Hand-over note after the visit to the solar installer

The customer wires ground-mounted and rooftop arrays. They need a single-pole cable connector pair, one plug half and one socket half, to join module leads to each other and to the inverter. They want 2,000,000 pairs a year, supplied as kits that a fitter terminates on site with a cable stripper and a hand crimper.

**Electrical.** 1500 V DC and 30 A continuous, type-tested to IEC 62852. The circuit is always isolated before unplugging. A finger must not reach live metal on an unplugged half.

**Cable.** EN 50618 solar cable, 2.5 to 6 mm² conductor, 5 to 7 mm over the jacket. One kit must cover the whole range.

**Environment.** Outdoors for life, -40 to 85 °C, IP68 when mated.

**Handling.** The halves push together by hand with no more than 50 N. They must stay together, and keep hold of their cables, under a 50 N pull. They may part only with a tool. Halves from other makers must not mate with ours.

**Room.** The joint lies in a 22 mm channel behind the module frame, so nothing may exceed 22 mm across. Mated length is 120 mm at most, and the pair may weigh 25 g at most, since it hangs on its cables.

**Plug faces.** These follow the usual 4 mm solar outline:
- pin 4 mm in diameter
- socket nose nominally 8 mm across and 22.5 mm long
- receiving bore nominally 8.1 mm and 23 mm deep, with a mouth 9.7 mm across and 5 mm deep

**Our shop.** We mould plastics and stamp strip. Moulded walls need at least half a degree of draft. Our dies can't cut a slot narrower than 0.8 of the strip's thickness.

**Design reasoning**

The plug faces are given, so my freedom lies in how the current crosses, how a contact stays in its body, how one gland suits 5 and 7 mm jackets, and how the halves lock. The cases that size things are 30 A continuous, a 50 N pull on the cables, a 50 N limit on the push, and water at the joint and at both cable entries.

**Thirty amps through a 4 mm pin**

I roll both contacts from 0.35 mm strip, which suits our dies and four million contacts a year. A solid pin would have 12.6 mm² of copper. The rolled pin has π × 3.56 × 0.44 = 4.9 mm², or about 6 A/mm². Its wall grows to 0.44 mm because the 4.8 mm tube is necked down to 4 mm.

The spring belongs in the socket. The obvious form is a tube slotted from its mouth, with free leaves. A free leaf 9 mm long, 1.05 mm wide and 0.35 mm thick reaches 500 MPa at only 1.2 N. So I tie the leaves at both ends: nine of them, 9 mm long, coined to 0.26 mm and bowed in to a 3.8 mm waist. The pin lifts each by 0.1 mm. As a beam fixed at both ends, the leaf then presses with 192EIδ/L³ = 5 N, at about 480 MPa. That calls for age-hardened CuCr1Zr (R540). The pin has no spring in it, so plain ETP copper does. Both are tinned.

The narrowest copper is the open neck ahead of each crimp and the leaves at the waist, each about 2.4 mm² and only a few millimetres long. They carry 12.5 A/mm². The copper path adds up to roughly 0.2 mΩ, so about 0.2 W at 30 A before contact resistance. The crimp is an open U with two wings and four serrations.

**Keeping the contact in**

The fitter should push the crimped contact in until it clicks. Barbs lanced from the copper itself are one way. Four barbs 1.5 mm wide would leave 2.2 mm² of the groove's 4.3 mm², and bending 0.35 mm copper by 0.4 mm over 4 mm strains it 1.3%, so it would stay bent. I put the barbs on a separate band of 0.15 mm hard 301 stainless, closed into a groove round the contact. The strain is then 0.6%. The pin's tail is as wide as the socket's, so one band fits both.

The barbs need a shoulder that faces forward, with a wider room ahead of it and a narrow bore beyond. No core can be drawn out of that from either end. The shoulder is therefore a separate collar, slid in from the rear and welded ultrasonically. Its 5.3 mm bore folds the barbs, which spring back to 5.9 mm and catch 0.3 to 0.4 mm deep. Front stops in the bodies take the push of insertion. The barbs take the push of mating.

**One gland for 5 and 7 mm jackets**

A plain rubber grommet squeezed end to end is the simple choice. To reach a 5 mm jacket from a 6.8 mm bore at 9.6 mm outside, it must shorten by a third, which is 3.9 mm on a 12.4 mm sleeve before it presses at all. It would also hold the cable by friction alone.

I use a ring of eight PA6 fingers round a silicone sleeve. The nut's 32° cone closes the finger tips by 1.56 mm a side in 2.5 mm of travel, or 1.7 turns. On a 5 mm cable the sleeve's end loses about a quarter of its wall. Blunt jaws on the tips close from 7.5 to 4.4 mm and hold the jacket. On a 7 mm cable they land early and spare the rubber. Each slot loses 1.2 mm at the tip, so I make the slots 1.3 mm wide.

The same thrust drives the ring's spigot onto the seal's head, squeezing it from 3 to 2.5 mm in the body's mouth. That closes the path round the outside of the seal. Three keys stop the ring turning with the nut.

The nut is glass-filled PA6 on an M15 × 1.5 thread. At 4 N·m, a firm turn with a light wrench, the thrust is about 4/(0.2 × 0.015) = 1.3 kN. When tightening starts, 4.5 mm of thread is engaged, and half of π × 14 × 4.5 mm² then sees about 13 MPa of shear. Twelve teeth in its skirt run over two sprung pawls on the body's neck, so it can back off by 30° at most.

**A lock that fingers can't open**

A screwed coupling ring would hold well, but a hand can undo it and it adds a piece. Two hooks moulded on the socket body push home in one move. They pass 7.6 mm from the axis and stand at 8.25 mm, so each bends 0.65 mm. Strain at the 1.2 mm root is 1.5 × 1.2 × 0.65/6.7² = 2.6%, or about 3.5% with the notch effect of its 0.4 mm radius. Polycarbonate bears about 4% in a single mating and less in repeated ones; whether the flame-retardant grade bears the few matings expected is to be tested. Polycarbonate also welds, as the collar requires.

Under 50 N each hook bears 25 N, 0.8 mm outside the middle of its 5.2 × 0.95 mm arm. That gives 31 MPa with the direct pull, against a yield near 60 at room temperature and about 40 at 85 °C. The sharp corner under each hook adds to the stress and must get a radius. The catch faces lean back 15°, so a pull draws the hooks deeper into their windows. They need some overtravel to spring out, which leaves 0.47 mm of end play. Bridges outside the windows cover the hooks, and a pronged tool reaches in from above and below.

A 7 × 1.5 silicone O-ring at the nose's root seals the joint. Between the 7.4 mm groove and the 9.7 mm mouth it is squeezed by about a fifth. A 9.55 mm land behind it limits sideways shift, which leaves about 16% on the slack side. The mouth has 0.6° of draft and measures 9.7 mm where the O-ring sits; drafted outward from a 9.7 mm floor, it would leave only about 13%.

Flats on the nose and in the bore form the key. They face the hooks, where they leave 1.3 mm of sleeve under the windows.

**Moulding the bodies**

A solid 18.5 mm body would have walls near 5 mm, which would sink and cool slowly. I core both bodies from above and below to a 12 mm inner sleeve and a 1.5 mm web, with arched ribs and 0.6° of draft. The mould halves form the pockets, windows and thread, and cores enter from both ends. The collars' seats taper with the collars, 0.05 mm clear a side, since straight seats would drag on the core. The nose's flats lean 0.6° and leave the upper mould half whole, so the parting line drops to their lower edges. The nut's core unscrews. The silicone seal is compression moulded, with its parting line at the head's shoulder, off the sealing faces. Only the O-ring is bought.

**Order of assembly**

In the factory:
1. Stretch the O-ring into its groove.
2. Weld a collar into each body.
3. Plug in the seals, key the finger rings over them and run the nuts on loosely.
4. Close a band on each contact and bag the contacts loose.

On site the fitter strips, crimps, pushes in until it clicks, tightens the nut and mates the halves.

**Check against the brief**

- *Across, 22 mm:* met, 18.5 mm.
- *Mated length, 120 mm:* met, 109 mm at most, with the nuts barely tightened.
- *Mass, 25 g:* met, 22 g.
- *Plug faces:* met as drawn, but not once the nose has the rib that other makes call for below. The pin is 4 mm and the nose 7.9 × 22.5 mm, with the clearance taken off it. The bore is 23 mm deep and 8.1 mm at its floor, and its draft opens it to about 8.5 mm at the 9.7 × 5 mm mouth.
- *30 A:* not shown by the copper section alone; temperature rise is to be tested, and again after heat ageing, since the leaves relax.
- *1500 V and IEC 62852:* to be tested. Mated, the surface path from live metal along the nose is about 25 mm.
- *Finger safety:* to be tested with the jointed finger. The pin lies 11.3 mm deep and the socket 3 mm behind a 4.15 mm hole.
- *IP68 and -40 to 85 °C:* to be tested.
- *Outdoors for life:* not shown. The plastics need grades stabilised against sun and damp, proved by weathering tests.
- *Mating push, 50 N:* to be tested. The leaves take about 22 N at a friction of 0.5; the O-ring and hooks add to it.
- *50 N pull:* not yet shown for the latch. If both hooks share the load, 31 MPa is below yield even at 85 °C, but that leaves out the sharp corner; one hook alone would reach about 61 MPa, its yield even at room temperature. The stress has to be worked out again with the corner's radius, and the arms widened if the hooks share unevenly, since thicker ones would strain more in mating. That sharing, the crimps, the barbs and the collar welds are to be tested, as is the grip on a 5 mm jacket.
- *Tool-only release:* to be tested. The bridges cover the hooks' outer faces, but the windows are open above and below.
- *Cable range:* jackets met by the finger travel, with jaws that close from 7.5 to 4.4 mm; crimps from 2.5 to 6 mm² are to be tested.
- *Stripper and crimper only:* missed, as the nut's 4 N·m takes a wrench. Either the gland must work at hand torque, or the customer must be asked to allow that tool.
- *Other makes:* partly missed. Our bore refuses a round nose, but our flatted nose can enter a round bore. Before release the nose needs a rib too proud for a round 8.1 mm bore, and our own bore a groove for it, since a mismatched pair can overheat. The rib will depart from the 8 mm outline, so the customer has to agree to it first.
- *Shop limits:* slots met, 0.4 mm in 0.35 mm strip, where 0.28 mm is the least. Draft partly missed: the pockets, the long bores, the nose's flats, the O-ring's mouth and the collar seats have 0.6°, but some faces have none, among them the hook arms. Those faces must get at least half a degree before release, and the hooks' hold on their windows has to be worked out again with it, since the catches will bear on a narrower strip. The model still lacks this draft, the radius under each hook, the nose's rib and the bore's groove for it.

Some weak spots remain. A pin 0.05 mm oversize takes the leaves to about 600 MPa, above the strip's 540 MPa strength, and may set them. The pin needs a tolerance that keeps them elastic, or the leaves a wider waist. Fully closed gland fingers reach about 3.5% strain and keep some set. The rim between the mouth's chamfer and each hook passage is only 0.3 mm thick; the chamfer must shrink unless a moulding trial shows that the rim fills. A contact isn't meant to come out, so a damaged half is cut off and replaced.

design.py (build123d, millimetres) builds the pieces and their assembly, and ends with product, the parts list, where each made piece names the folder of its shop programs. Its other words: bodies: what moves as one, the first standing still; joins: how the copies of a body hold; joints: a tree, each at 0 in the pose drawn; after: joints that move first; loose: taken away before the rest moves; flexible: thin and springy; stops: copies that meet at the end of a range; followers: pushed along until they touch; order: each copy with the way it comes from, and how far; show: about six seconds of the product at work; stands: false if it is held, hung or bolted down; set: formed after fitting; comes_out: pulls right out; limbs: a latch, tab or flap that bends as part of its piece; yearly: how many are made in a year; spec: the ratings, loads, sizes and flows of such a product; turn: leaves its place by turning; tools: tool points with their payload.

FILE: design.py
"""PV cable connector pair for 1500 V and 30 A, as it is sold: halves unmated, nuts loose, contacts uncrimped beside them.
Every piece lies along its own X axis, with the cable's end toward -X."""
from math import cos, hypot, radians, sin, tan

from build123d import *


# Both housings; x = 0 is the shoulder that stops the nut
BODY_D, SLEEVE_D, ARCH_D, CROWN_Z, CROWN_R = 18.5, 12, 14.6, 8.4, 10.8
RING_L, RIB, LAND_Z, POCKET_W, EDGE_R = 3, 1.8, 5.2, 14, 0.3
PAD_L, PAD_W, GATE_X, GATE_D, DIMPLE_D, DIMPLE_H = 6.4, 3.8, 4.5, 1, 2.6, 0.4
NECK_D, NECK_L, PAWL_Y, PAWL_Z, PAWL_T = 13.5, 3.5, 7.35, 3.65, 0.95
PAWL_L, PAWL_W, PAWL_GAP, PAWL_ROOM, PAWL_FOOT = 5.5, 2.3, 0.7, 0.8, 2.2  # the pawls stand free, so that they spring
WEB, DRAFT = 1.5, 0.6  # floor of the pockets, and degrees of draft
THREAD_D, PITCH, TAIL_L = 15, 1.5, 11  # M15 x 1.5
GLAND_D, GLAND_L, CHAMBER_D, SEAT_D = 11, 4.5, 8.6, 8.2  # seal mouth, crimp chamber and collar seat
BARB_ROOM_D, GUIDE_D, LIP_D, SOCKET_LIP_L, PIN_LIP_L = 6.4, 5, 4.15, 3, 0.5  # room for the barbs, and the contacts' front stops
PLAY = 0.3  # room round the hooks, and overtravel that lets each catch drop in

# Socket housing. PV female: barrel 8 x 22.5, step 9.2 x 4.5 with an O-ring, two latch arms
SOCKET_BODY_L, NOSE_D, NOSE_L, NOSE_FLATS, STEP_D, STEP_L = 18, 8, 22.5, 7, 9.2, 4.5
NOSE_FIT = 0.1  # clearance that comes off the barrel
PILOT_D = 9.55  # the land behind the O-ring centres it in the mouth
ORING_BORE, ORING_CORD, ORING_X = 7, 1.5, 2.8
GROOVE_D, GROOVE_W = 7.4, 1.9  # the mouth squeezes the O-ring by a fifth
ARM_W, ARM_L, ARM_Y, ARM_T, TIP_Y, TIP_T = 5.2, 11, 6.15, 1.2, 6.65, 0.45
HOOK_X, HOOK_Y, HOOK_H, HOOK_LAND, ROOT_R = 6.8, 8.25, 0.65, 1.1, 0.4
RAKE = 15  # degrees by which hook and window lean back, so that a pull draws the hook in

# Pin housing. PV male: sleeve 12, mouth 9.7 x 5, bore 8.1 to 23 deep, pin 4; the key flats shut out other makes
PIN_BODY_L, MOUTH_D, MOUTH_L, BORE_D, BORE_FLATS, BORE_L = 42.5, 9.7, 5, 8.1, 7.2, 23
CROSS_RIB_X, CROSS_RIB_W, WINDOW_L, WINDOW_Y = 14.8, 1.5, 5.4, 5.1
GUARD_Y, GUARD_Z = 8.35, 2.2
PASSAGE_IN, PASSAGE_OUT, PASSAGE_FLARE = 5.75, 7.6, 0.8  # the hooks' way to the windows
ENTRY_D, ENTRY_L, LEAD_IN = 10.7, 1.1, 0.4  # the mouth opens wider than the fitted O-ring

# Gland and collar
NUT_L, NUT_GAP, NUT_BACK_D, NUT_R, CABLE_HOLE_D = 21.5, 2.5, 18, 2.3, 8.5
FLUTES, FLUTE_R, FLUTE_DEPTHS, NUT_BAND = 12, 3.5, (0.55, 0.4), 5.5
SKIRT_D, NUT_BORE_D, CONE = 16.5, 13.2, 32  # the nut's inside
TEETH, TOOTH_D, TOOTH_X, TOOTH_RAMP, TOOTH_LAND = 12, 15.5, 0.5, 2, 0.3  # the ratchet in its skirt
CLAWS, CLAW_D, CLAW_L, CLAW_SLOT, FLANGE_D, FLANGE_L, SPIGOT_L = 8, 11.8, 9.5, 1.3, 12.8, 1, 2
JAW_D, JAW_L = 7.5, 1.5  # blunt jaws on the claws' tips close to 4.4 and anchor the jacket
KEYS, KEY_W, KEY_L = 3, 2, 1  # they keep the claw ring from turning with the nut
SEAL_BORE, SEAL_D, SEAL_L, SEAL_BAND = 6.8, 9.6, 12.4, 5  # for cable jackets of 5 to 7
SEAL_HEAD_BORES, SEAL_HEAD_D, SEAL_HEAD_L = (8.2, 9.6), 11.5, 3  # the spigot squeezes the head by a sixth, and it bulges inward
COLLAR_D, COLLAR_L, COLLAR_BORE, COLLAR_LAND, FUNNEL_D = 8.1, 4.5, 5.3, 1, 6
DIRECTOR_D, DIRECTOR_W, DIRECTOR_H = 7.3, 0.4, 0.3  # the collar's energy director, which melts into the housing's step

# Contacts; x = 0 is the end of the crimp, which takes 2.5 to 6 mm2
STRIP, SEAM, TUBE_D, TUBE_X = 0.35, 0.06, 4.8, 6.7  # the pin's tail is as wide as the socket, so one band and collar fit both
WING_L, WING_FLARE, WING_R, WING_Z = 4.2, 10, 0.7, 3
SERRATIONS, SERRATION_PITCH, SERRATION_W, SERRATION_H, SERRATION_RISE = 4, 0.9, 0.35, 0.08, 1.6
PIPS, PIP_X, PIP_D, PIP_H = 3, 7.7, 1.4, 0.3
PIN_D, PIN_L, PIN_WALL, PIN_TIP_R, SHOULDER_X, SHOULDER_L = 4, 28.5, 0.44, 0.6, 16.3, 0.4
SOCKET_L, SOCKET_BEVEL, LEAVES, LEAF_X, LEAF_L, LEAF_SLOT = 33, 0.12, 9, 22.3, 9, 0.4
WAIST_L, WAIST_D, LEAF_T = 0.6, 3.8, 0.26  # the leaves are coined thinner; each presses on the pin with about 5 N
DOVETAILS, DOVETAIL_H, DOVETAIL_NECK = ((18.5, 1.6), (32.15, 0.8)), 0.35, 0.7  # place and width; the neck as a share of the width

# Barb band, crimped into a groove of each contact
BAND_X, BAND_L, BAND_T, BAND_GAP, BAND_SEAT_D, LANCE = 9.4, 5.1, 0.15, 0.1, 4.3, 0.02
BARBS, BARB_X, BARB_L, BARB_W, BARB_D, BAND_FLAT = 4, 10, 4, 1.5, 5.9, 1.85

LATCH_BEND, CLAW_BEND, BARB_BEND, PAWL_BEND = 8.2, 11, 6, 5  # degrees that each can spring inward

# Where the contacts and collars sit in their housings
PIN_STOP_X, SOCKET_STOP_X = PIN_BODY_L - BORE_L - PIN_LIP_L, SOCKET_BODY_L + NOSE_L - SOCKET_LIP_L
PIN_HOME, SOCKET_HOME = PIN_STOP_X - SHOULDER_X, SOCKET_STOP_X - SOCKET_L
PIN_COLLAR_X, SOCKET_COLLAR_X = (home + BARB_X - PLAY for home in (PIN_HOME, SOCKET_HOME))
LEAN = tan(radians(RAKE))
CATCH_X = PIN_BODY_L - HOOK_X + LEAN * HOOK_H + PLAY
SERRATION_XS = [WING_L / 2 + (k - (SERRATIONS - 1) / 2) * SERRATION_PITCH for k in range(SERRATIONS)]
BAND_R = 4 * BAND_T  # the tightest bend that the hard strip bears
BAND_TURN = 180 / BARBS  # the seam lies midway between two barbs
TAPER = 2 * tan(radians(DRAFT))
TAIL_THREAD = {"male": True, "d": THREAD_D, "pitch": PITCH, "from": [-TAIL_L, 0, 0], "to": [-NECK_L, 0, 0]}
NUT_THREAD = {"male": False, "d": THREAD_D, "pitch": PITCH, "from": [-NECK_L - 0.5, 0, 0], "to": [-TAIL_L - 0.5, 0, 0]}

SOCKET_Y, SOCKET_YAW = 22.7, 2.7
PIN_BESIDE, PIN_ROLL, SOCKET_BESIDE, SOCKET_ROLL = (-21.6, -20.4, 3), 90, (-19.2, 23.8, 2.9), -15


def half_section(*rows):
    """The face between the X axis and an outline of (x, diameter) rows, to revolve."""
    with BuildSketch() as face:
        Polygon((rows[-1][0], 0), *[(x, d / 2) for x, d in reversed(rows)], (rows[0][0], 0), align=None)
    return face.sketch


def cored(x0, x1, width, floor, y=0):
    """A drafted recess from above and from below, each down to a floor."""
    with BuildPart() as room:
        with BuildSketch(Plane.XY.offset(-BODY_D / 2)):
            with Locations(((x0 + x1) / 2, y)):
                Rectangle(x1 - x0, width)
        extrude(amount=BODY_D / 2 - floor, taper=DRAFT)
        mirror(about=Plane.XY)
    return room.part


def pawl_room():
    """The recess in the neck in which the pawl on +Y stands, open toward +Z"""
    with BuildPart() as room:
        with BuildSketch(Plane.XY.offset(PAWL_Z - PAWL_L)):
            with Locations((-0.1, PAWL_Y - PAWL_T - PAWL_ROOM)):
                Rectangle(PAWL_W + 2 * PAWL_GAP, NECK_L, align=(Align.MAX, Align.MIN))
        extrude(amount=NECK_D / 2, taper=-DRAFT)
    return room.part


def pawl():
    """A blade along the neck's side. It trails over the nut's ratchet on tightening, and butts against it on loosening."""
    with BuildPart() as blade:
        with BuildSketch(Plane.YZ):
            Circle(THREAD_D / 2)
            with Locations((0, PAWL_Z - PAWL_L)):
                Rectangle(THREAD_D, PAWL_FOOT, align=(Align.MIN, Align.MAX), mode=Mode.INTERSECT)
        extrude(amount=PAWL_GAP + PAWL_W, both=True)
        with BuildSketch(Plane.XY.offset(PAWL_Z - PAWL_L)):
            with Locations((-PAWL_GAP, PAWL_Y)):
                Rectangle(PAWL_W, PAWL_T, align=Align.MAX)
        extrude(amount=PAWL_L, taper=DRAFT)
    return blade.part


def key_notches():
    """In the tail's rim, for the claw ring's keys"""
    with BuildPart() as room:
        with BuildSketch(Plane.YZ.offset(-TAIL_L)):
            with PolarLocations(FLANGE_D / 2, KEYS, 90):
                Rectangle(3, KEY_W + 0.2)
        extrude(amount=KEY_L + 0.2)
    return room.solids()


def barrel(length, pockets, gaps=()):
    """What both housings share: a round body cored down to its sleeve, arched ribs, a gate pad, pawls and a threaded tail."""
    with BuildPart() as body:
        revolve(half_section((0, BODY_D), (length, BODY_D)), Axis.X)
        add(cored(RING_L, length + 1, BODY_D, LAND_Z), mode=Mode.SUBTRACT)
        revolve(half_section((pockets[-1][1] - 1, ARCH_D), (length, ARCH_D)), Axis.X)
        add([cored(*span, POCKET_W, WEB / 2) for span in pockets] + [cored(*span, POCKET_W, LAND_Z) for span in gaps], mode=Mode.SUBTRACT)
        revolve(half_section((0, SLEEVE_D), (length, SLEEVE_D)), Axis.X)
        with BuildSketch():  # gate pad
            RectangleRounded(PAD_L, PAD_W, 0.8, align=(Align.MIN, Align.CENTER))
        extrude(amount=CROWN_Z + 0.5, taper=2)
        with BuildSketch(Plane.YZ):  # the rear ring is crowned flatter than its sides
            with Locations((0, CROWN_Z - CROWN_R)):
                Circle(CROWN_R)
            mirror(about=Plane.XZ, mode=Mode.INTERSECT)
        extrude(amount=length, mode=Mode.INTERSECT)
        with BuildSketch(Plane.XZ):  # draft on both ends
            Trapezoid(length, BODY_D, 90 - DRAFT, align=Align.MIN)
            mirror(about=Plane.XZ)
        extrude(amount=BODY_D, both=True, mode=Mode.INTERSECT)
        rims = body.edges().filter_by(GeomType.ELLIPSE)
        fillet([e for e in rims if e.center().X < 1 or abs(hypot(e.center().Y, e.center().Z) - ARCH_D / 2) < 0.01], EDGE_R)
        with Locations((GATE_X, 0, CROWN_Z)):  # the gate's stub, sunk in a dimple
            Cone(DIMPLE_D / 2 - DIMPLE_H, DIMPLE_D / 2 + DIMPLE_H, 2 * DIMPLE_H, mode=Mode.SUBTRACT)
            Cylinder(GATE_D / 2, DIMPLE_H, align=(Align.CENTER, Align.CENTER, Align.MAX))
        revolve(half_section((-TAIL_L, NECK_D), (PITCH / 2 - TAIL_L, THREAD_D), (-NECK_L - 0.5, THREAD_D),
                             (-NECK_L, NECK_D), (1, NECK_D)), Axis.X)
        add([pawl_room(), pawl_room().rotate(Axis.X, 180), *key_notches()], mode=Mode.SUBTRACT)
        add([pawl(), pawl().rotate(Axis.X, 180)])
    return body.part


def rear_bore(collar_x, stop_x, *lip):
    """Seal mouth, crimp chamber, collar seat, barb room and guide, then the rows of the front stop"""
    mouth_x, seat_x, guide_x = GLAND_L - TAIL_L, collar_x - COLLAR_L + 1, collar_x + BAND_L + 0.5
    return half_section((-TAIL_L, GLAND_D + LEAD_IN), (0.5 - TAIL_L, GLAND_D + 0.2), (mouth_x, GLAND_D),
                        (mouth_x, CHAMBER_D + TAPER * (seat_x - mouth_x)), (seat_x - 1, CHAMBER_D),
                        (seat_x, SEAT_D + TAPER * (collar_x - seat_x)), (collar_x, SEAT_D),
                        (collar_x, BARB_ROOM_D), (guide_x, GUIDE_D + TAPER * (stop_x - guide_x)), (stop_x, GUIDE_D), *lip)


def pin_bore():
    """It ends in a conical seat for the pin's shoulder"""
    back, front = (PIN_STOP_X - SHOULDER_L * (d - PIN_D) / (TUBE_D - PIN_D) for d in (GUIDE_D, LIP_D))
    return rear_bore(PIN_COLLAR_X, back, (front, LIP_D), (PIN_STOP_X + PIN_LIP_L, LIP_D))


def socket_bore():
    """It ends in a long lip, which keeps fingers from the socket and leads the pin in"""
    tip = SOCKET_STOP_X + SOCKET_LIP_L
    return rear_bore(SOCKET_COLLAR_X, SOCKET_STOP_X, (SOCKET_STOP_X, LIP_D), (tip - LEAD_IN, LIP_D), (tip, LIP_D + 2 * LEAD_IN))


def nose_section(d, flats):
    """The nose's keyed outline: round, with two flats that lean, so that the nose leaves its mould."""
    with BuildSketch() as face:
        Circle(d / 2)
        Trapezoid(flats + TAPER * BODY_D / 2, BODY_D, 90 - DRAFT, mode=Mode.INTERSECT)
    return face.sketch


def latch_arms():
    """Each has a raked catch behind a ramp; the hooks' edges are chamfered for the release tool's prongs."""
    with BuildPart() as arms:
        for x, y, edge in ((-RIB, HOOK_Y, HOOK_H), (HOOK_X + HOOK_LAND, HOOK_Y, HOOK_H), (ARM_L, TIP_Y + TIP_T, TIP_T / 2)):
            with BuildSketch(Plane.YZ.offset(x)) as section:
                Rectangle(2 * y, ARM_W)
                chamfer(section.vertices(), edge - 0.05)
        loft(ruled=True)
        with BuildSketch() as arm:
            Polygon((-0.1, ARM_Y), (HOOK_X, TIP_Y), (ARM_L + 1, TIP_Y), (ARM_L + 1, HOOK_Y + HOOK_H),
                    (HOOK_X - 2 * LEAN * HOOK_H, HOOK_Y + HOOK_H), (HOOK_X, HOOK_Y - HOOK_H), (-0.1, ARM_Y + ARM_T), align=None)
            with Locations((-0.1, ARM_Y + ARM_T / 2)):
                Rectangle(1, 2 * ARM_T, align=(Align.MAX, Align.CENTER))
            fillet(arm.vertices().group_by(Axis.X)[1].sort_by(Axis.Y)[1:3], ROOT_R)
            mirror(about=Plane.XZ)
        extrude(amount=ARM_W, both=True, mode=Mode.INTERSECT)
    return Pos(SOCKET_BODY_L) * arms.part


def make_socket_housing():
    back, front = ORING_X - GROOVE_W / 2, ORING_X + GROOVE_W / 2
    with BuildPart() as housing:
        add(barrel(SOCKET_BODY_L, [(RING_L, SOCKET_BODY_L - RIB)]))
        revolve(Pos(SOCKET_BODY_L) * half_section((-1, PILOT_D), (back - 0.1, PILOT_D), (back, STEP_D), (back + 0.05, GROOVE_D),
                                                  (front - 0.05, GROOVE_D), (front, STEP_D), (STEP_L - 0.2, STEP_D),
                                                  (STEP_L, STEP_D - LEAD_IN)), Axis.X)
        with BuildSketch(Plane.YZ.offset(SOCKET_BODY_L + STEP_L)):
            add(nose_section(NOSE_D - NOSE_FIT, NOSE_FLATS))
        extrude(amount=NOSE_L - STEP_L)
        fillet(housing.edges().group_by(Axis.X)[-1], EDGE_R)
        add(latch_arms())
        revolve(socket_bore(), Axis.X, mode=Mode.SUBTRACT)
    return housing.part


def front_bore():
    """The pin housing's mouth, keyed bore and two latch passages, each with its lead-in"""
    with BuildPart() as room:
        for x, outward, upward in ((CATCH_X - 1, 0, 0), (CATCH_X + 1, 0, 0), (PIN_BODY_L - ENTRY_L, PLAY, 0), (PIN_BODY_L, LEAD_IN, PASSAGE_FLARE)):
            grown = TAPER * (x - CATCH_X + 1)
            with BuildSketch(Plane.YZ.offset(x)):
                with Locations(((PASSAGE_IN + PASSAGE_OUT + outward) / 2, 0)):
                    RectangleRounded(PASSAGE_OUT + outward - PASSAGE_IN + grown, ARM_W + 2 * (PLAY + upward) + grown, max(EDGE_R, upward))
        loft(ruled=True)
        mirror(about=Plane.XZ)
        with BuildSketch(Plane.YZ.offset(PIN_BODY_L - BORE_L)):
            add(nose_section(BORE_D, BORE_FLATS))
        extrude(amount=BORE_L, taper=-DRAFT)
        with BuildSketch(Plane.YZ.offset(PIN_BODY_L - MOUTH_L - 3 * LEAD_IN)):
            add(nose_section(BORE_D, BORE_FLATS))
        extrude(amount=3 * LEAD_IN, taper=-32)
        mouth = [(-x, MOUTH_D + TAPER * (ORING_X - x)) for x in (MOUTH_L, ENTRY_L)]  # drafted, and to size at the O-ring
        revolve(Pos(PIN_BODY_L) * half_section(*mouth, (0, ENTRY_D)), Axis.X)
    return room.part


def windows():
    """The hooks spring out into these, and the release tool's prongs reach in."""
    with BuildPart() as room:
        with BuildSketch():
            Polygon((CATCH_X - WINDOW_L, WINDOW_Y), (CATCH_X, WINDOW_Y), (CATCH_X, PASSAGE_OUT),
                    (CATCH_X + LEAN * (GUARD_Y - PASSAGE_OUT), GUARD_Y), (CATCH_X - WINDOW_L, GUARD_Y), align=None)
        extrude(amount=BODY_D / 2, taper=-DRAFT)
        mirror(about=Plane.XY)
        mirror(about=Plane.XZ)
    return room.solids()


def make_pin_housing():
    window_x = CATCH_X - WINDOW_L
    with BuildPart() as housing:
        add(barrel(PIN_BODY_L, [(RING_L, CROSS_RIB_X), (CROSS_RIB_X + CROSS_RIB_W, window_x - RIB)],
                   [(window_x, CATCH_X), (CATCH_X + RIB, PIN_BODY_L - RIB)]))
        add([*windows(), *[cored(window_x, CATCH_X + PLAY, 2, GUARD_Z, side * (GUARD_Y + 0.9)) for side in (1, -1)]], mode=Mode.SUBTRACT)
        add(front_bore(), mode=Mode.SUBTRACT)
        revolve(pin_bore(), Axis.X, mode=Mode.SUBTRACT)
    return housing.part


def nut_bore():
    """Skirt, thread and the cone that closes the claws; as drawn the cone just meets their tips"""
    cone = [(NUT_GAP - TAIL_L - CLAW_L + (d - CLAW_D) / 2 / tan(radians(CONE)), d) for d in (CABLE_HOLE_D, NUT_BORE_D)]
    return half_section((-NUT_L, CABLE_HOLE_D), *cone, (-TAIL_L - 1.5, NUT_BORE_D + 0.2), (-TAIL_L - 0.5, THREAD_D),
                        (-NECK_L - 0.5, THREAD_D), (-NECK_L - PLAY, SKIRT_D - 0.1), (0, SKIRT_D))


def make_gland_nut():
    with BuildPart() as flute:
        for x, depth in zip((-NUT_L, -NUT_BAND), FLUTE_DEPTHS):
            with BuildSketch(Plane.YZ.offset(x)):
                with Locations(((BODY_D + (BODY_D - NUT_BACK_D) * x / NUT_L) / 2 + FLUTE_R - depth, 0)):
                    Circle(FLUTE_R)
        loft()
    with BuildPart() as nut:
        revolve(half_section((-NUT_L, NUT_BACK_D), (0, BODY_D)), Axis.X)
        fillet(nut.edges().sort_by(Axis.X)[0], NUT_R)
        fillet(nut.edges().sort_by(Axis.X)[-1], EDGE_R)
        add([flute.part.rotate(Axis.X, 360 * (k + 0.5) / FLUTES) for k in range(FLUTES)], mode=Mode.SUBTRACT)
        revolve(nut_bore(), Axis.X, mode=Mode.SUBTRACT)
        with BuildSketch(Plane.YZ.offset(-NECK_L - 0.5)):  # the teeth stop short of the mouth, so that a loose nut runs free
            with PolarLocations(0, TEETH):
                Polygon((TOOTH_D / 2, 0), (SKIRT_D / 2 + 0.1, 0), (SKIRT_D / 2, TOOTH_LAND + TOOTH_RAMP), (TOOTH_D / 2, TOOTH_LAND), align=None)
        extrude(amount=NECK_L + 0.5 - TOOTH_X, taper=DRAFT)
    return nut.part


def claw_bore():
    jaw_x = JAW_L - CLAW_L
    return half_section((-CLAW_L, JAW_D + LEAD_IN), (LEAD_IN / 2 - CLAW_L, JAW_D), (jaw_x - LEAD_IN / 2, JAW_D), (jaw_x, JAW_D + LEAD_IN),
                        (jaw_x, SEAL_D), (SPIGOT_L, SEAL_D + TAPER * (SPIGOT_L - jaw_x)))


def make_claw_ring():
    """Keyed spigot, flange and a crown of fingers with jaws; x = 0 lies on the housing's rim"""
    with BuildPart() as ring:
        with BuildSketch(Plane.YZ):
            with PolarLocations(FLANGE_D / 2, KEYS, 90):
                Rectangle(3, KEY_W)
            Circle(FLANGE_D / 2, mode=Mode.INTERSECT)
        extrude(amount=KEY_L)
        revolve(half_section((-CLAW_L, CLAW_D), (-FLANGE_L, CLAW_D + TAPER * CLAW_L), (-FLANGE_L, FLANGE_D), (0, FLANGE_D),
                             (0, GLAND_D), (SPIGOT_L, GLAND_D)), Axis.X)
        revolve(claw_bore(), Axis.X, mode=Mode.SUBTRACT)
        with BuildSketch(Plane.YZ.offset(-FLANGE_L)):
            with PolarLocations(SEAL_D / 2, CLAWS):
                Rectangle(4, CLAW_SLOT)
        extrude(amount=-CLAW_L, taper=-DRAFT, mode=Mode.SUBTRACT)
    return ring.part


def seal_bore():
    return half_section((-SEAL_L, SEAL_BORE + LEAD_IN), (LEAD_IN - SEAL_L, SEAL_BORE), (SEAL_BAND - SEAL_L, SEAL_BORE),
                        *zip((-SEAL_HEAD_L, 0), SEAL_HEAD_BORES))


def make_cable_seal():
    """A sleeve whose head is squeezed onto the floor of the housing's mouth, at x = 0"""
    with BuildPart() as seal:
        revolve(half_section((-SEAL_L, SEAL_D), (-SEAL_HEAD_L, SEAL_D), (-SEAL_HEAD_L, SEAL_HEAD_D), (-0.5, SEAL_HEAD_D),
                             (0, GLAND_D - PLAY)), Axis.X)
        revolve(seal_bore(), Axis.X, mode=Mode.SUBTRACT)
    return seal.part


def collar_bore():
    return half_section((-COLLAR_L, FUNNEL_D + 2 * LEAD_IN), (LEAD_IN - COLLAR_L, FUNNEL_D), (-2 * COLLAR_LAND, FUNNEL_D - 0.1),
                        (-COLLAR_LAND, COLLAR_BORE), (0, COLLAR_BORE))


def make_collar():
    """Welded in by a horn on its back. Its funnel folds the barbs, which then catch on the face x = 0"""
    with BuildPart() as collar:
        revolve(half_section((-COLLAR_L, COLLAR_D + TAPER * COLLAR_L), (-LEAD_IN, COLLAR_D), (0, COLLAR_D - 0.2)), Axis.X)
        revolve(collar_bore(), Axis.X, mode=Mode.SUBTRACT)
        with BuildSketch():
            with Locations((0, DIRECTOR_D / 2)):
                Polygon((0, -DIRECTOR_W / 2), (DIRECTOR_H, 0), (0, DIRECTOR_W / 2), align=None)
        revolve(axis=Axis.X)
    return collar.part


def make_o_ring():
    with BuildPart() as ring:
        Torus((ORING_BORE + ORING_CORD) / 2, ORING_CORD / 2)
    return ring.part


def dovetail(x, width):
    neck = DOVETAIL_NECK * width
    return [(x + w / 2, y) for w, y in ((-neck, 0), (-width, DOVETAIL_H), (width, DOVETAIL_H), (neck, 0))]


def wing_plane():
    return Plane.XZ.rotated((-WING_FLARE, 0, 0)).offset(-TUBE_D / 2)


def rolled(wall, locks=(), leaves=0, slot=LEAF_SLOT):
    """A tube of that wall with its seam on top, slots between its leaves, and an open crimp at its tail."""
    height = (WING_Z + TUBE_D / 2 * sin(radians(WING_FLARE))) / cos(radians(WING_FLARE))
    drop = TUBE_D * tan(radians(WING_FLARE))
    with BuildPart() as tube:
        revolve(wall, Axis.X)
        with BuildSketch(Plane.XZ):  # the tail is open above the axis
            with Locations((TUBE_X, 0)):
                RectangleRounded(TUBE_X + 1, TUBE_D, STRIP, align=(Align.MAX, Align.MIN))
        extrude(amount=TUBE_D, both=True, mode=Mode.SUBTRACT)
        with BuildSketch(Plane.YZ):  # the trough ends where the wings leave it
            Polygon((0, 0), (TUBE_D, -drop), (0, TUBE_D), (-TUBE_D, -drop), align=None)
        extrude(amount=WING_L, mode=Mode.SUBTRACT)
        with BuildPart():
            with BuildSketch(wing_plane()) as outline:
                Rectangle(WING_L, height, align=Align.MIN)
                fillet(outline.vertices().group_by(Axis.Y)[-1], WING_R)
            extrude(amount=STRIP)
            mirror(about=Plane.XZ)
        with BuildSketch():  # seam
            with BuildLine():
                Polyline((WING_L, 0), *[p for lock in locks for p in dovetail(*lock)], (SOCKET_L + 1, 0))
                offset(amount=SEAM / 2)
            make_face()
        for k in range(leaves):
            with BuildSketch(Plane.XY.rotated((360 * k / leaves, 0, 0))):
                with Locations((LEAF_X + LEAF_L / 2, 0)):
                    SlotOverall(LEAF_L + SEAM, slot)
        extrude(amount=TUBE_D, mode=Mode.SUBTRACT)
    return tube.part


def grooved(outside, inside):
    """A contact's wall: the tail and the band's groove, then these rows."""
    back, front, bore, seat_bore = BAND_X - SEAM, BAND_X + BAND_L, TUBE_D - 2 * STRIP, BAND_SEAT_D - 2 * STRIP
    with BuildSketch() as wall:
        add(half_section((0, TUBE_D), (back, TUBE_D), (back, BAND_SEAT_D), (front, BAND_SEAT_D), (front, TUBE_D), *outside))
        add(half_section((0, bore), (back - 2 * STRIP, bore), (back - STRIP / 2, seat_bore), (front + STRIP / 2, seat_bore), *inside), mode=Mode.SUBTRACT)
    return wall.sketch


def contact(wall, locks=(), leaves=0):
    """The tube as the sizing die leaves it, with serrations round the crimp and pips behind the band."""
    with BuildPart() as tube:
        add(rolled(wall, locks, leaves))
        for depth, mode in ((0, Mode.ADD), (STRIP, Mode.SUBTRACT)):
            with BuildSketch(Plane.XY.rotated((180 + WING_FLARE, 0, 0))):
                with Locations([(x, TUBE_D / 2 - depth) for x in SERRATION_XS]):
                    Rectangle(SERRATION_W, 2 * SERRATION_H)
            revolve(axis=Axis.X, revolution_arc=180 - 2 * WING_FLARE, mode=mode)
            with BuildPart(mode=mode):
                with BuildSketch(wing_plane().offset(depth)):
                    with Locations([(x, SERRATION_RISE / 2) for x in SERRATION_XS]):
                        Rectangle(SERRATION_W, SERRATION_RISE)
                extrude(amount=SERRATION_H, both=True)
                mirror(about=Plane.XZ)
            with Locations([Rot(180 + 360 * k / PIPS, 0, 0) * Pos(PIP_X, 0, TUBE_D / 2 - depth) for k in range(PIPS)]):
                Cone((PIP_D - depth) / 2, (PIP_D - depth) / 2 - STRIP, 2 * PIP_H, mode=mode)
    return tube.part


def make_pin_contact():
    """PV male: pin 4, necked down from the tube, with its tip turned in."""
    bore = PIN_D - 2 * PIN_WALL
    with BuildSketch() as wall:
        add(grooved([(SHOULDER_X - SHOULDER_L, TUBE_D), (SHOULDER_X, PIN_D), (PIN_L, PIN_D)],
                    [((BAND_X + BAND_L + SHOULDER_X - SHOULDER_L) / 2, TUBE_D - 2 * STRIP), (SHOULDER_X, bore), (PIN_L - PIN_TIP_R, bore),
                     (PIN_L - STRIP, bore - PIN_TIP_R), (PIN_L, bore - PIN_TIP_R)]))
        fillet(wall.vertices().group_by(Axis.X)[-1].sort_by(Axis.Y)[-1], PIN_TIP_R)
    return contact(wall.sketch)


def make_socket_contact():
    """Nine leaves bow in to a waist between two dovetailed rings, which clear the pin."""
    bore, front = TUBE_D - 2 * STRIP, LEAF_X + LEAF_L
    waist = [(LEAF_X, TUBE_D), *[(LEAF_X + (LEAF_L + side * WAIST_L) / 2, WAIST_D + 2 * LEAF_T) for side in (-1, 1)], (front, TUBE_D)]
    wall = grooved([*waist, (SOCKET_L, TUBE_D)],
                   [(BAND_X + BAND_L + 2 * STRIP, bore), (LEAF_X - LEAF_T, bore), *[(x, d - 2 * LEAF_T) for x, d in waist],
                    (front + LEAF_T, bore), (SOCKET_L - 2 * SOCKET_BEVEL, bore), (SOCKET_L, bore + 2 * SOCKET_BEVEL)])
    return contact(wall, DOVETAILS, LEAVES)


def band_section():
    """Four wide flats that lie on the groove's floor, and narrow ones between them."""
    with BuildSketch() as section:
        Rectangle(BAND_SEAT_D - 2 * BAND_R, BAND_SEAT_D - 2 * BAND_R)
        chamfer(section.vertices(), (BAND_SEAT_D - BAND_FLAT) / 2 - BAND_R)
        offset(amount=BAND_R + BAND_T)
        offset(amount=-BAND_T, mode=Mode.SUBTRACT)
        Rectangle(BAND_GAP, TUBE_D, rotation=-BAND_TURN, align=(Align.CENTER, Align.MIN), mode=Mode.SUBTRACT)
    return section.sketch


def barbed(section, places):
    """A band of that section, with a barb lanced from the flat above each place; x is counted as on its contact."""
    seat, root, planes = BAND_SEAT_D / 2, BARB_X + BARB_L, [Plane(place * Plane.XZ.location) for place in places]
    with BuildPart() as band:
        with BuildSketch(Plane.YZ.offset(BAND_X)):
            add(section)
        extrude(amount=BAND_L)
        with BuildSketch(*planes):
            with Locations((BARB_X - LANCE, 0)):
                Rectangle(BARB_L + LANCE, TUBE_D, align=Align.MIN)
        extrude(amount=BARB_W / 2 + LANCE, both=True, mode=Mode.SUBTRACT)
        with BuildSketch(*planes):
            Polygon((BARB_X, BARB_D / 2 - BAND_T), (root, seat), (root, seat + BAND_T), (BARB_X, BARB_D / 2), align=None)
        extrude(amount=BARB_W / 2, both=True)
    return band.part


def make_barb_band():
    return barbed(band_section(), [Rot(360 * k / BARBS, 0, 0) for k in range(BARBS)])


def point(place, x=0, y=0, z=0):
    return (place * Pos(x, y, z)).position


def heading(place, x=1, y=0, z=0):
    return point(place, x, y, z) - place.position


def limb(name, of, corners, place, root, axis, angle):
    """What lies between two corners of a piece, and bends about its root."""
    return {"name": name, "of": of, "box": [list(map(end, *corners)) for end in (min, max)],
            "at": point(place, *root), "axis": heading(place, *axis), "range": [0, angle]}


def latch(name, side):
    corners = (SOCKET_BODY_L + 0.1, side * SLEEVE_D / 2, -ARM_W), (SOCKET_BODY_L + ARM_L + 1, side * BODY_D / 2, ARM_W)
    root = SOCKET_BODY_L, side * (ARM_Y + ARM_T / 2)
    return limb(name, "Socket housing-1", corners, SOCKET_HALF, root, (0, 0, -side), LATCH_BEND)


def claw(n, k):
    quarter, middle = Rot(90 * ((k + 1) // 2), 0, 0), SEAL_D / 2 * cos(radians(360 / CLAWS))
    corners = (point(quarter, -FLANGE_L - 0.1, middle - CLAW_SLOT / 3),
               point(quarter, -CLAW_L - 1, FLANGE_D / 2, (-1) ** k * (middle + CLAW_SLOT / 3)))
    place = CLAW_RINGS[n - 1] * Rot(360 * (k + 0.5) / CLAWS, 0, 0)
    return limb(f"claw {n}{'abcdefgh'[k]}", f"Claw ring-{n}", corners, place, (-FLANGE_L, (CLAW_D + SEAL_D) / 4), (0, 0, 1), CLAW_BEND)


def barb(n, k):
    turn, side = Rot(360 * k / BARBS, 0, 0), (BARB_W + LANCE) / 2
    corners = point(turn, BARB_X - LANCE / 2, BAND_SEAT_D / 2 - BAND_T, -side), point(turn, BARB_X + BARB_L - LANCE, TUBE_D, side)
    place = CONTACTS[n - 1] * Rot(BAND_TURN, 0, 0) * turn
    return limb(f"barb {n}{'abcd'[k]}", f"Barb band-{n}", corners, place, (BARB_X + BARB_L, (BAND_SEAT_D + BAND_T) / 2), (0, 0, 1), BARB_BEND)


def ratchet_pawl(n, k, of):
    turn, foot = Rot(180 * k, 0, 0), PAWL_Z - PAWL_L
    corners = (point(turn, -PAWL_GAP / 2, PAWL_Y - PAWL_T - 0.1, foot + 0.1),
               point(turn, -PAWL_W - 1.5 * PAWL_GAP, PAWL_Y + 0.1, PAWL_Z + 0.1))
    root = -PAWL_GAP - PAWL_W / 2, PAWL_Y - PAWL_T / 2, foot
    return limb(f"pawl {n}{'ab'[k]}", of, corners, HALVES[n - 1] * turn, root, (1, 0, 0), PAWL_BEND)


KINDS = "pin", "socket"
HALVES = PIN_HALF, SOCKET_HALF = Pos(0, 0, BODY_D / 2), Pos(0, SOCKET_Y, BODY_D / 2) * Rot(0, 0, SOCKET_YAW)
CLAW_RINGS = [half * Pos(-TAIL_L) * Rot(360 * k / KEYS, 0, 0) for k, half in enumerate(HALVES)]  # any key fits any notch
CONTACTS = PIN_LIES, SOCKET_LIES = (PIN_HALF * Pos(Z=-BODY_D / 2) * Pos(PIN_BESIDE) * Rot(PIN_ROLL, 0, 0),
                                    SOCKET_HALF * Pos(Z=-BODY_D / 2) * Pos(SOCKET_BESIDE) * Rot(SOCKET_ROLL, 0, 0))

# The installer's moves
BEHIND, IN_LINE = -39, {"pin.turn": -180, "socket.turn": 180}
INSERTED = {"pin.slide": PIN_HOME - PIN_BESIDE[0], "socket.slide": SOCKET_HOME - SOCKET_BESIDE[0]}
OFF, TIGHT = -360 * (TAIL_L + NUT_THREAD["from"][0] - NUT_GAP) / PITCH, 360 * NUT_GAP / PITCH
FACING, MATED = 180 + SOCKET_YAW, NOSE_L + 1.5
CARRY = point(PIN_HALF, PIN_BODY_L + MATED + SOCKET_BODY_L) - point(SOCKET_HALF)
SWING_CENTRE = point(SOCKET_HALF) + CARRY.rotate(Axis.Z, SOCKET_YAW / 2) / 2 / cos(radians(SOCKET_YAW / 2))

# What springs, and the piece that bends it
SPRUNG = [(latch("left latch", 1), "Pin housing-1"), (latch("right latch", -1), "Pin housing-1"),
          *[(claw(n, k), f"Gland nut-{n}") for n in (1, 2) for k in range(CLAWS)],
          *[(barb(n, k), f"Collar-{n}") for n in (1, 2) for k in range(BARBS)],
          *[(ratchet_pawl(n, k, f"{kind.title()} housing-1"), f"Gland nut-{n}") for n, kind in enumerate(KINDS, 1) for k in (0, 1)]]

if __name__ == "__main__":
    nut, claw_ring, seal, collar, band = make_gland_nut(), make_claw_ring(), make_cable_seal(), make_collar(), make_barb_band()
    assembly = Compound(children=[
        PIN_HALF * make_pin_housing(),  # Pin housing-1
        SOCKET_HALF * make_socket_housing(),  # Socket housing-1
        SOCKET_HALF * Pos(SOCKET_BODY_L + ORING_X) * Rot(0, 90, 0) * make_o_ring(),  # O-ring-1
        PIN_HALF * Pos(PIN_COLLAR_X) * collar,  # Collar-1
        SOCKET_HALF * Pos(SOCKET_COLLAR_X) * collar,  # Collar-2
        *[half * Pos(GLAND_L - TAIL_L) * seal for half in HALVES],  # Cable seal
        *[place * claw_ring for place in CLAW_RINGS],  # Claw ring
        *[half * Pos(-NUT_GAP) * nut for half in HALVES],  # Gland nut
        PIN_LIES * make_pin_contact(),  # Pin contact-1
        SOCKET_LIES * make_socket_contact(),  # Socket contact-1
        *[lies * Rot(BAND_TURN, 0, 0) * band for lies in CONTACTS],  # Barb band
    ])

product = {
    "name": "PV cable connector pair",
    "yearly": 2000000,
    "pieces": {
        "Pin housing": {"folder": "pin_housing", "material": "PC V0", "finish": "#46474e plastic", "threads": [TAIL_THREAD]},
        "Socket housing": {"folder": "socket_housing", "material": "PC V0", "finish": "#46474e plastic", "threads": [TAIL_THREAD]},
        "Gland nut": {"folder": "gland_nut", "material": "PA6-GF30 V0", "finish": "#483d3c plastic", "threads": [NUT_THREAD]},
        "Claw ring": {"folder": "claw_ring", "material": "PA6 V0", "finish": "black plastic"},
        "Cable seal": {"folder": "cable_seal", "material": "silicone", "finish": "black rubber"},
        "Collar": {"folder": "collar", "material": "PC V0", "finish": "#46474e plastic"},
        "Pin contact": {"folder": "pin_contact", "material": "copper ETP", "finish": "tin"},
        "Socket contact": {"folder": "socket_contact", "material": "copper CuCr1Zr", "finish": "tin", "flexible": True},
        "Barb band": {"folder": "barb_band", "material": "stainless spring steel 301", "finish": "stainless steel", "flexible": True, "set": True},
        "O-ring": {"bought": f"ORING {ORING_BORE}x{ORING_CORD}", "material": "silicone", "finish": "#c82812 rubber"},
    },
    "bodies": {  # the claw rings are drawn seated, though only the tightened nuts press them home on the seals' heads
        "pin half": ["Pin housing-1", "Collar-1", "Cable seal-1", "Claw ring-1"],
        "socket half": ["Socket housing-1", "Collar-2", "Cable seal-2", "Claw ring-2", "O-ring-1"],
        "pin nut": ["Gland nut-1"], "socket nut": ["Gland nut-2"],
        "pin": ["Pin contact-1", "Barb band-1"], "socket": ["Socket contact-1", "Barb band-2"],
    },
    "joins": [["Collar-1", "Pin housing-1", "weld"], ["Collar-2", "Socket housing-1", "weld"],  # ultrasonic
              ["Barb band-1", "Pin contact-1", "crimp"], ["Barb band-2", "Socket contact-1", "crimp"]],
    "joints": [
        {"name": "plug", "type": "turn-slide", "on": "pin half", "moves": "socket half", "at": SWING_CENTRE, "axis": [-1, 0, 0],
         "about": [0, 0, -1], "range": {"slide": [0, MATED], "turn": [0, FACING]}, "after": {"plug.turn": FACING, **IN_LINE, **INSERTED},
         "loose": True},
        *[{"name": kind, "type": "turn-slide", "on": f"{kind} half", "moves": kind, "at": (point(half) + point(lies)) / 2,
           "axis": heading(half), "range": {"slide": [BEHIND, INSERTED[slide]], "turn": sorted([0, IN_LINE[turn]])},
           "after": {slide: BEHIND, turn: IN_LINE[turn]}, "loose": True}
          for kind, half, lies, slide, turn in zip(KINDS, HALVES, (PIN_LIES, SOCKET_LIES), INSERTED, IN_LINE)],
        # The nuts reach their shoulders on a jacket of 5; on a thicker one the torque is reached sooner
        *[{"name": f"{kind} gland", "type": "screw", "on": f"{kind} half", "moves": f"{kind} nut", "at": point(half),
           "axis": heading(half), "pitch": PITCH, "range": [OFF, TIGHT], "comes_out": True} for kind, half in zip(KINDS, HALVES)],
    ],
    "stops": [{"joint": "plug.slide", "at": MATED, "between": ["Socket housing-1", "Pin housing-1"]},
              {"joint": "pin.slide", "at": INSERTED["pin.slide"], "between": ["Pin contact-1", "Pin housing-1"]},
              {"joint": "socket.slide", "at": INSERTED["socket.slide"], "between": ["Socket contact-1", "Socket housing-1"]},
              {"joint": "pin gland", "at": TIGHT, "between": ["Gland nut-1", "Pin housing-1"]},
              {"joint": "socket gland", "at": TIGHT, "between": ["Gland nut-2", "Socket housing-1"]}],
    "limbs": [arm for arm, _ in SPRUNG],
    "followers": [{"joint": arm["name"], "between": [arm["name"], cam], "toward": -1} for arm, cam in SPRUNG],
    "order": [
        {"put": ["Pin housing-1", "Socket housing-1"]},
        {"put": ["O-ring-1"], "from": heading(SOCKET_HALF), "travel": 25},
        *[{"put": [f"{piece}-{n}"], "from": heading(half, -1), "travel": travel}
          for piece, travel in (("Collar", 32), ("Cable seal", 12), ("Claw ring", 16), ("Gland nut", 24)) for n, half in enumerate(HALVES, 1)],
        # Each band lies in the closing die as an open U; its contact is laid in, and the legs are folded over the groove
        {"put": ["Barb band-1", "Barb band-2"], "from": [0, 0, 1], "travel": 20},
        *[{"put": [f"{kind.title()} contact-1"], "from": heading(lies, 0, 0, 1), "travel": 8} for kind, lies in zip(KINDS, CONTACTS)],
    ],
    "show": [
        {"move": {"pin.slide": BEHIND, "socket.slide": BEHIND}, "seconds": 0.6},
        {"move": IN_LINE, "seconds": 0.6},
        {"move": INSERTED, "seconds": 1.2},
        {"move": {"pin gland": TIGHT, "socket gland": TIGHT}, "seconds": 1.1},
        {"move": {"plug.turn": FACING}, "seconds": 1},
        {"move": {"plug.slide": MATED}, "seconds": 1.5},
    ],
    "stands": False,  # it is fitted in the hands, and hangs on its cables
    "spec": {"volts": 1500, "amps": 30, "watts_lost": 0.23, "ip": 68, "grams": 22,
             "mates": [["Socket housing-1", "PV female", point(SOCKET_HALF, SOCKET_BODY_L), heading(SOCKET_HALF)],
                       ["Pin housing-1", "PV male", point(PIN_HALF, PIN_BODY_L), heading(PIN_HALF)]],
             "loads": [{"on": "Socket housing-1", "newtons": 25, "way": heading(SOCKET_HALF),  # each hook bears half of a 50 N pull
                        "at": point(SOCKET_HALF, SOCKET_BODY_L + HOOK_X, side * (HOOK_Y - HOOK_H / 2))} for side in (1, -1)]
             + [{"joint": f"{kind} gland", "newton_metres": 4} for kind in KINDS],
             # The tool presses both latches at once
             "swap": {"pull": [1, 0, 0], "grip": "Socket housing-1", "release": "left latch", "live": False, "tools": True}},
}
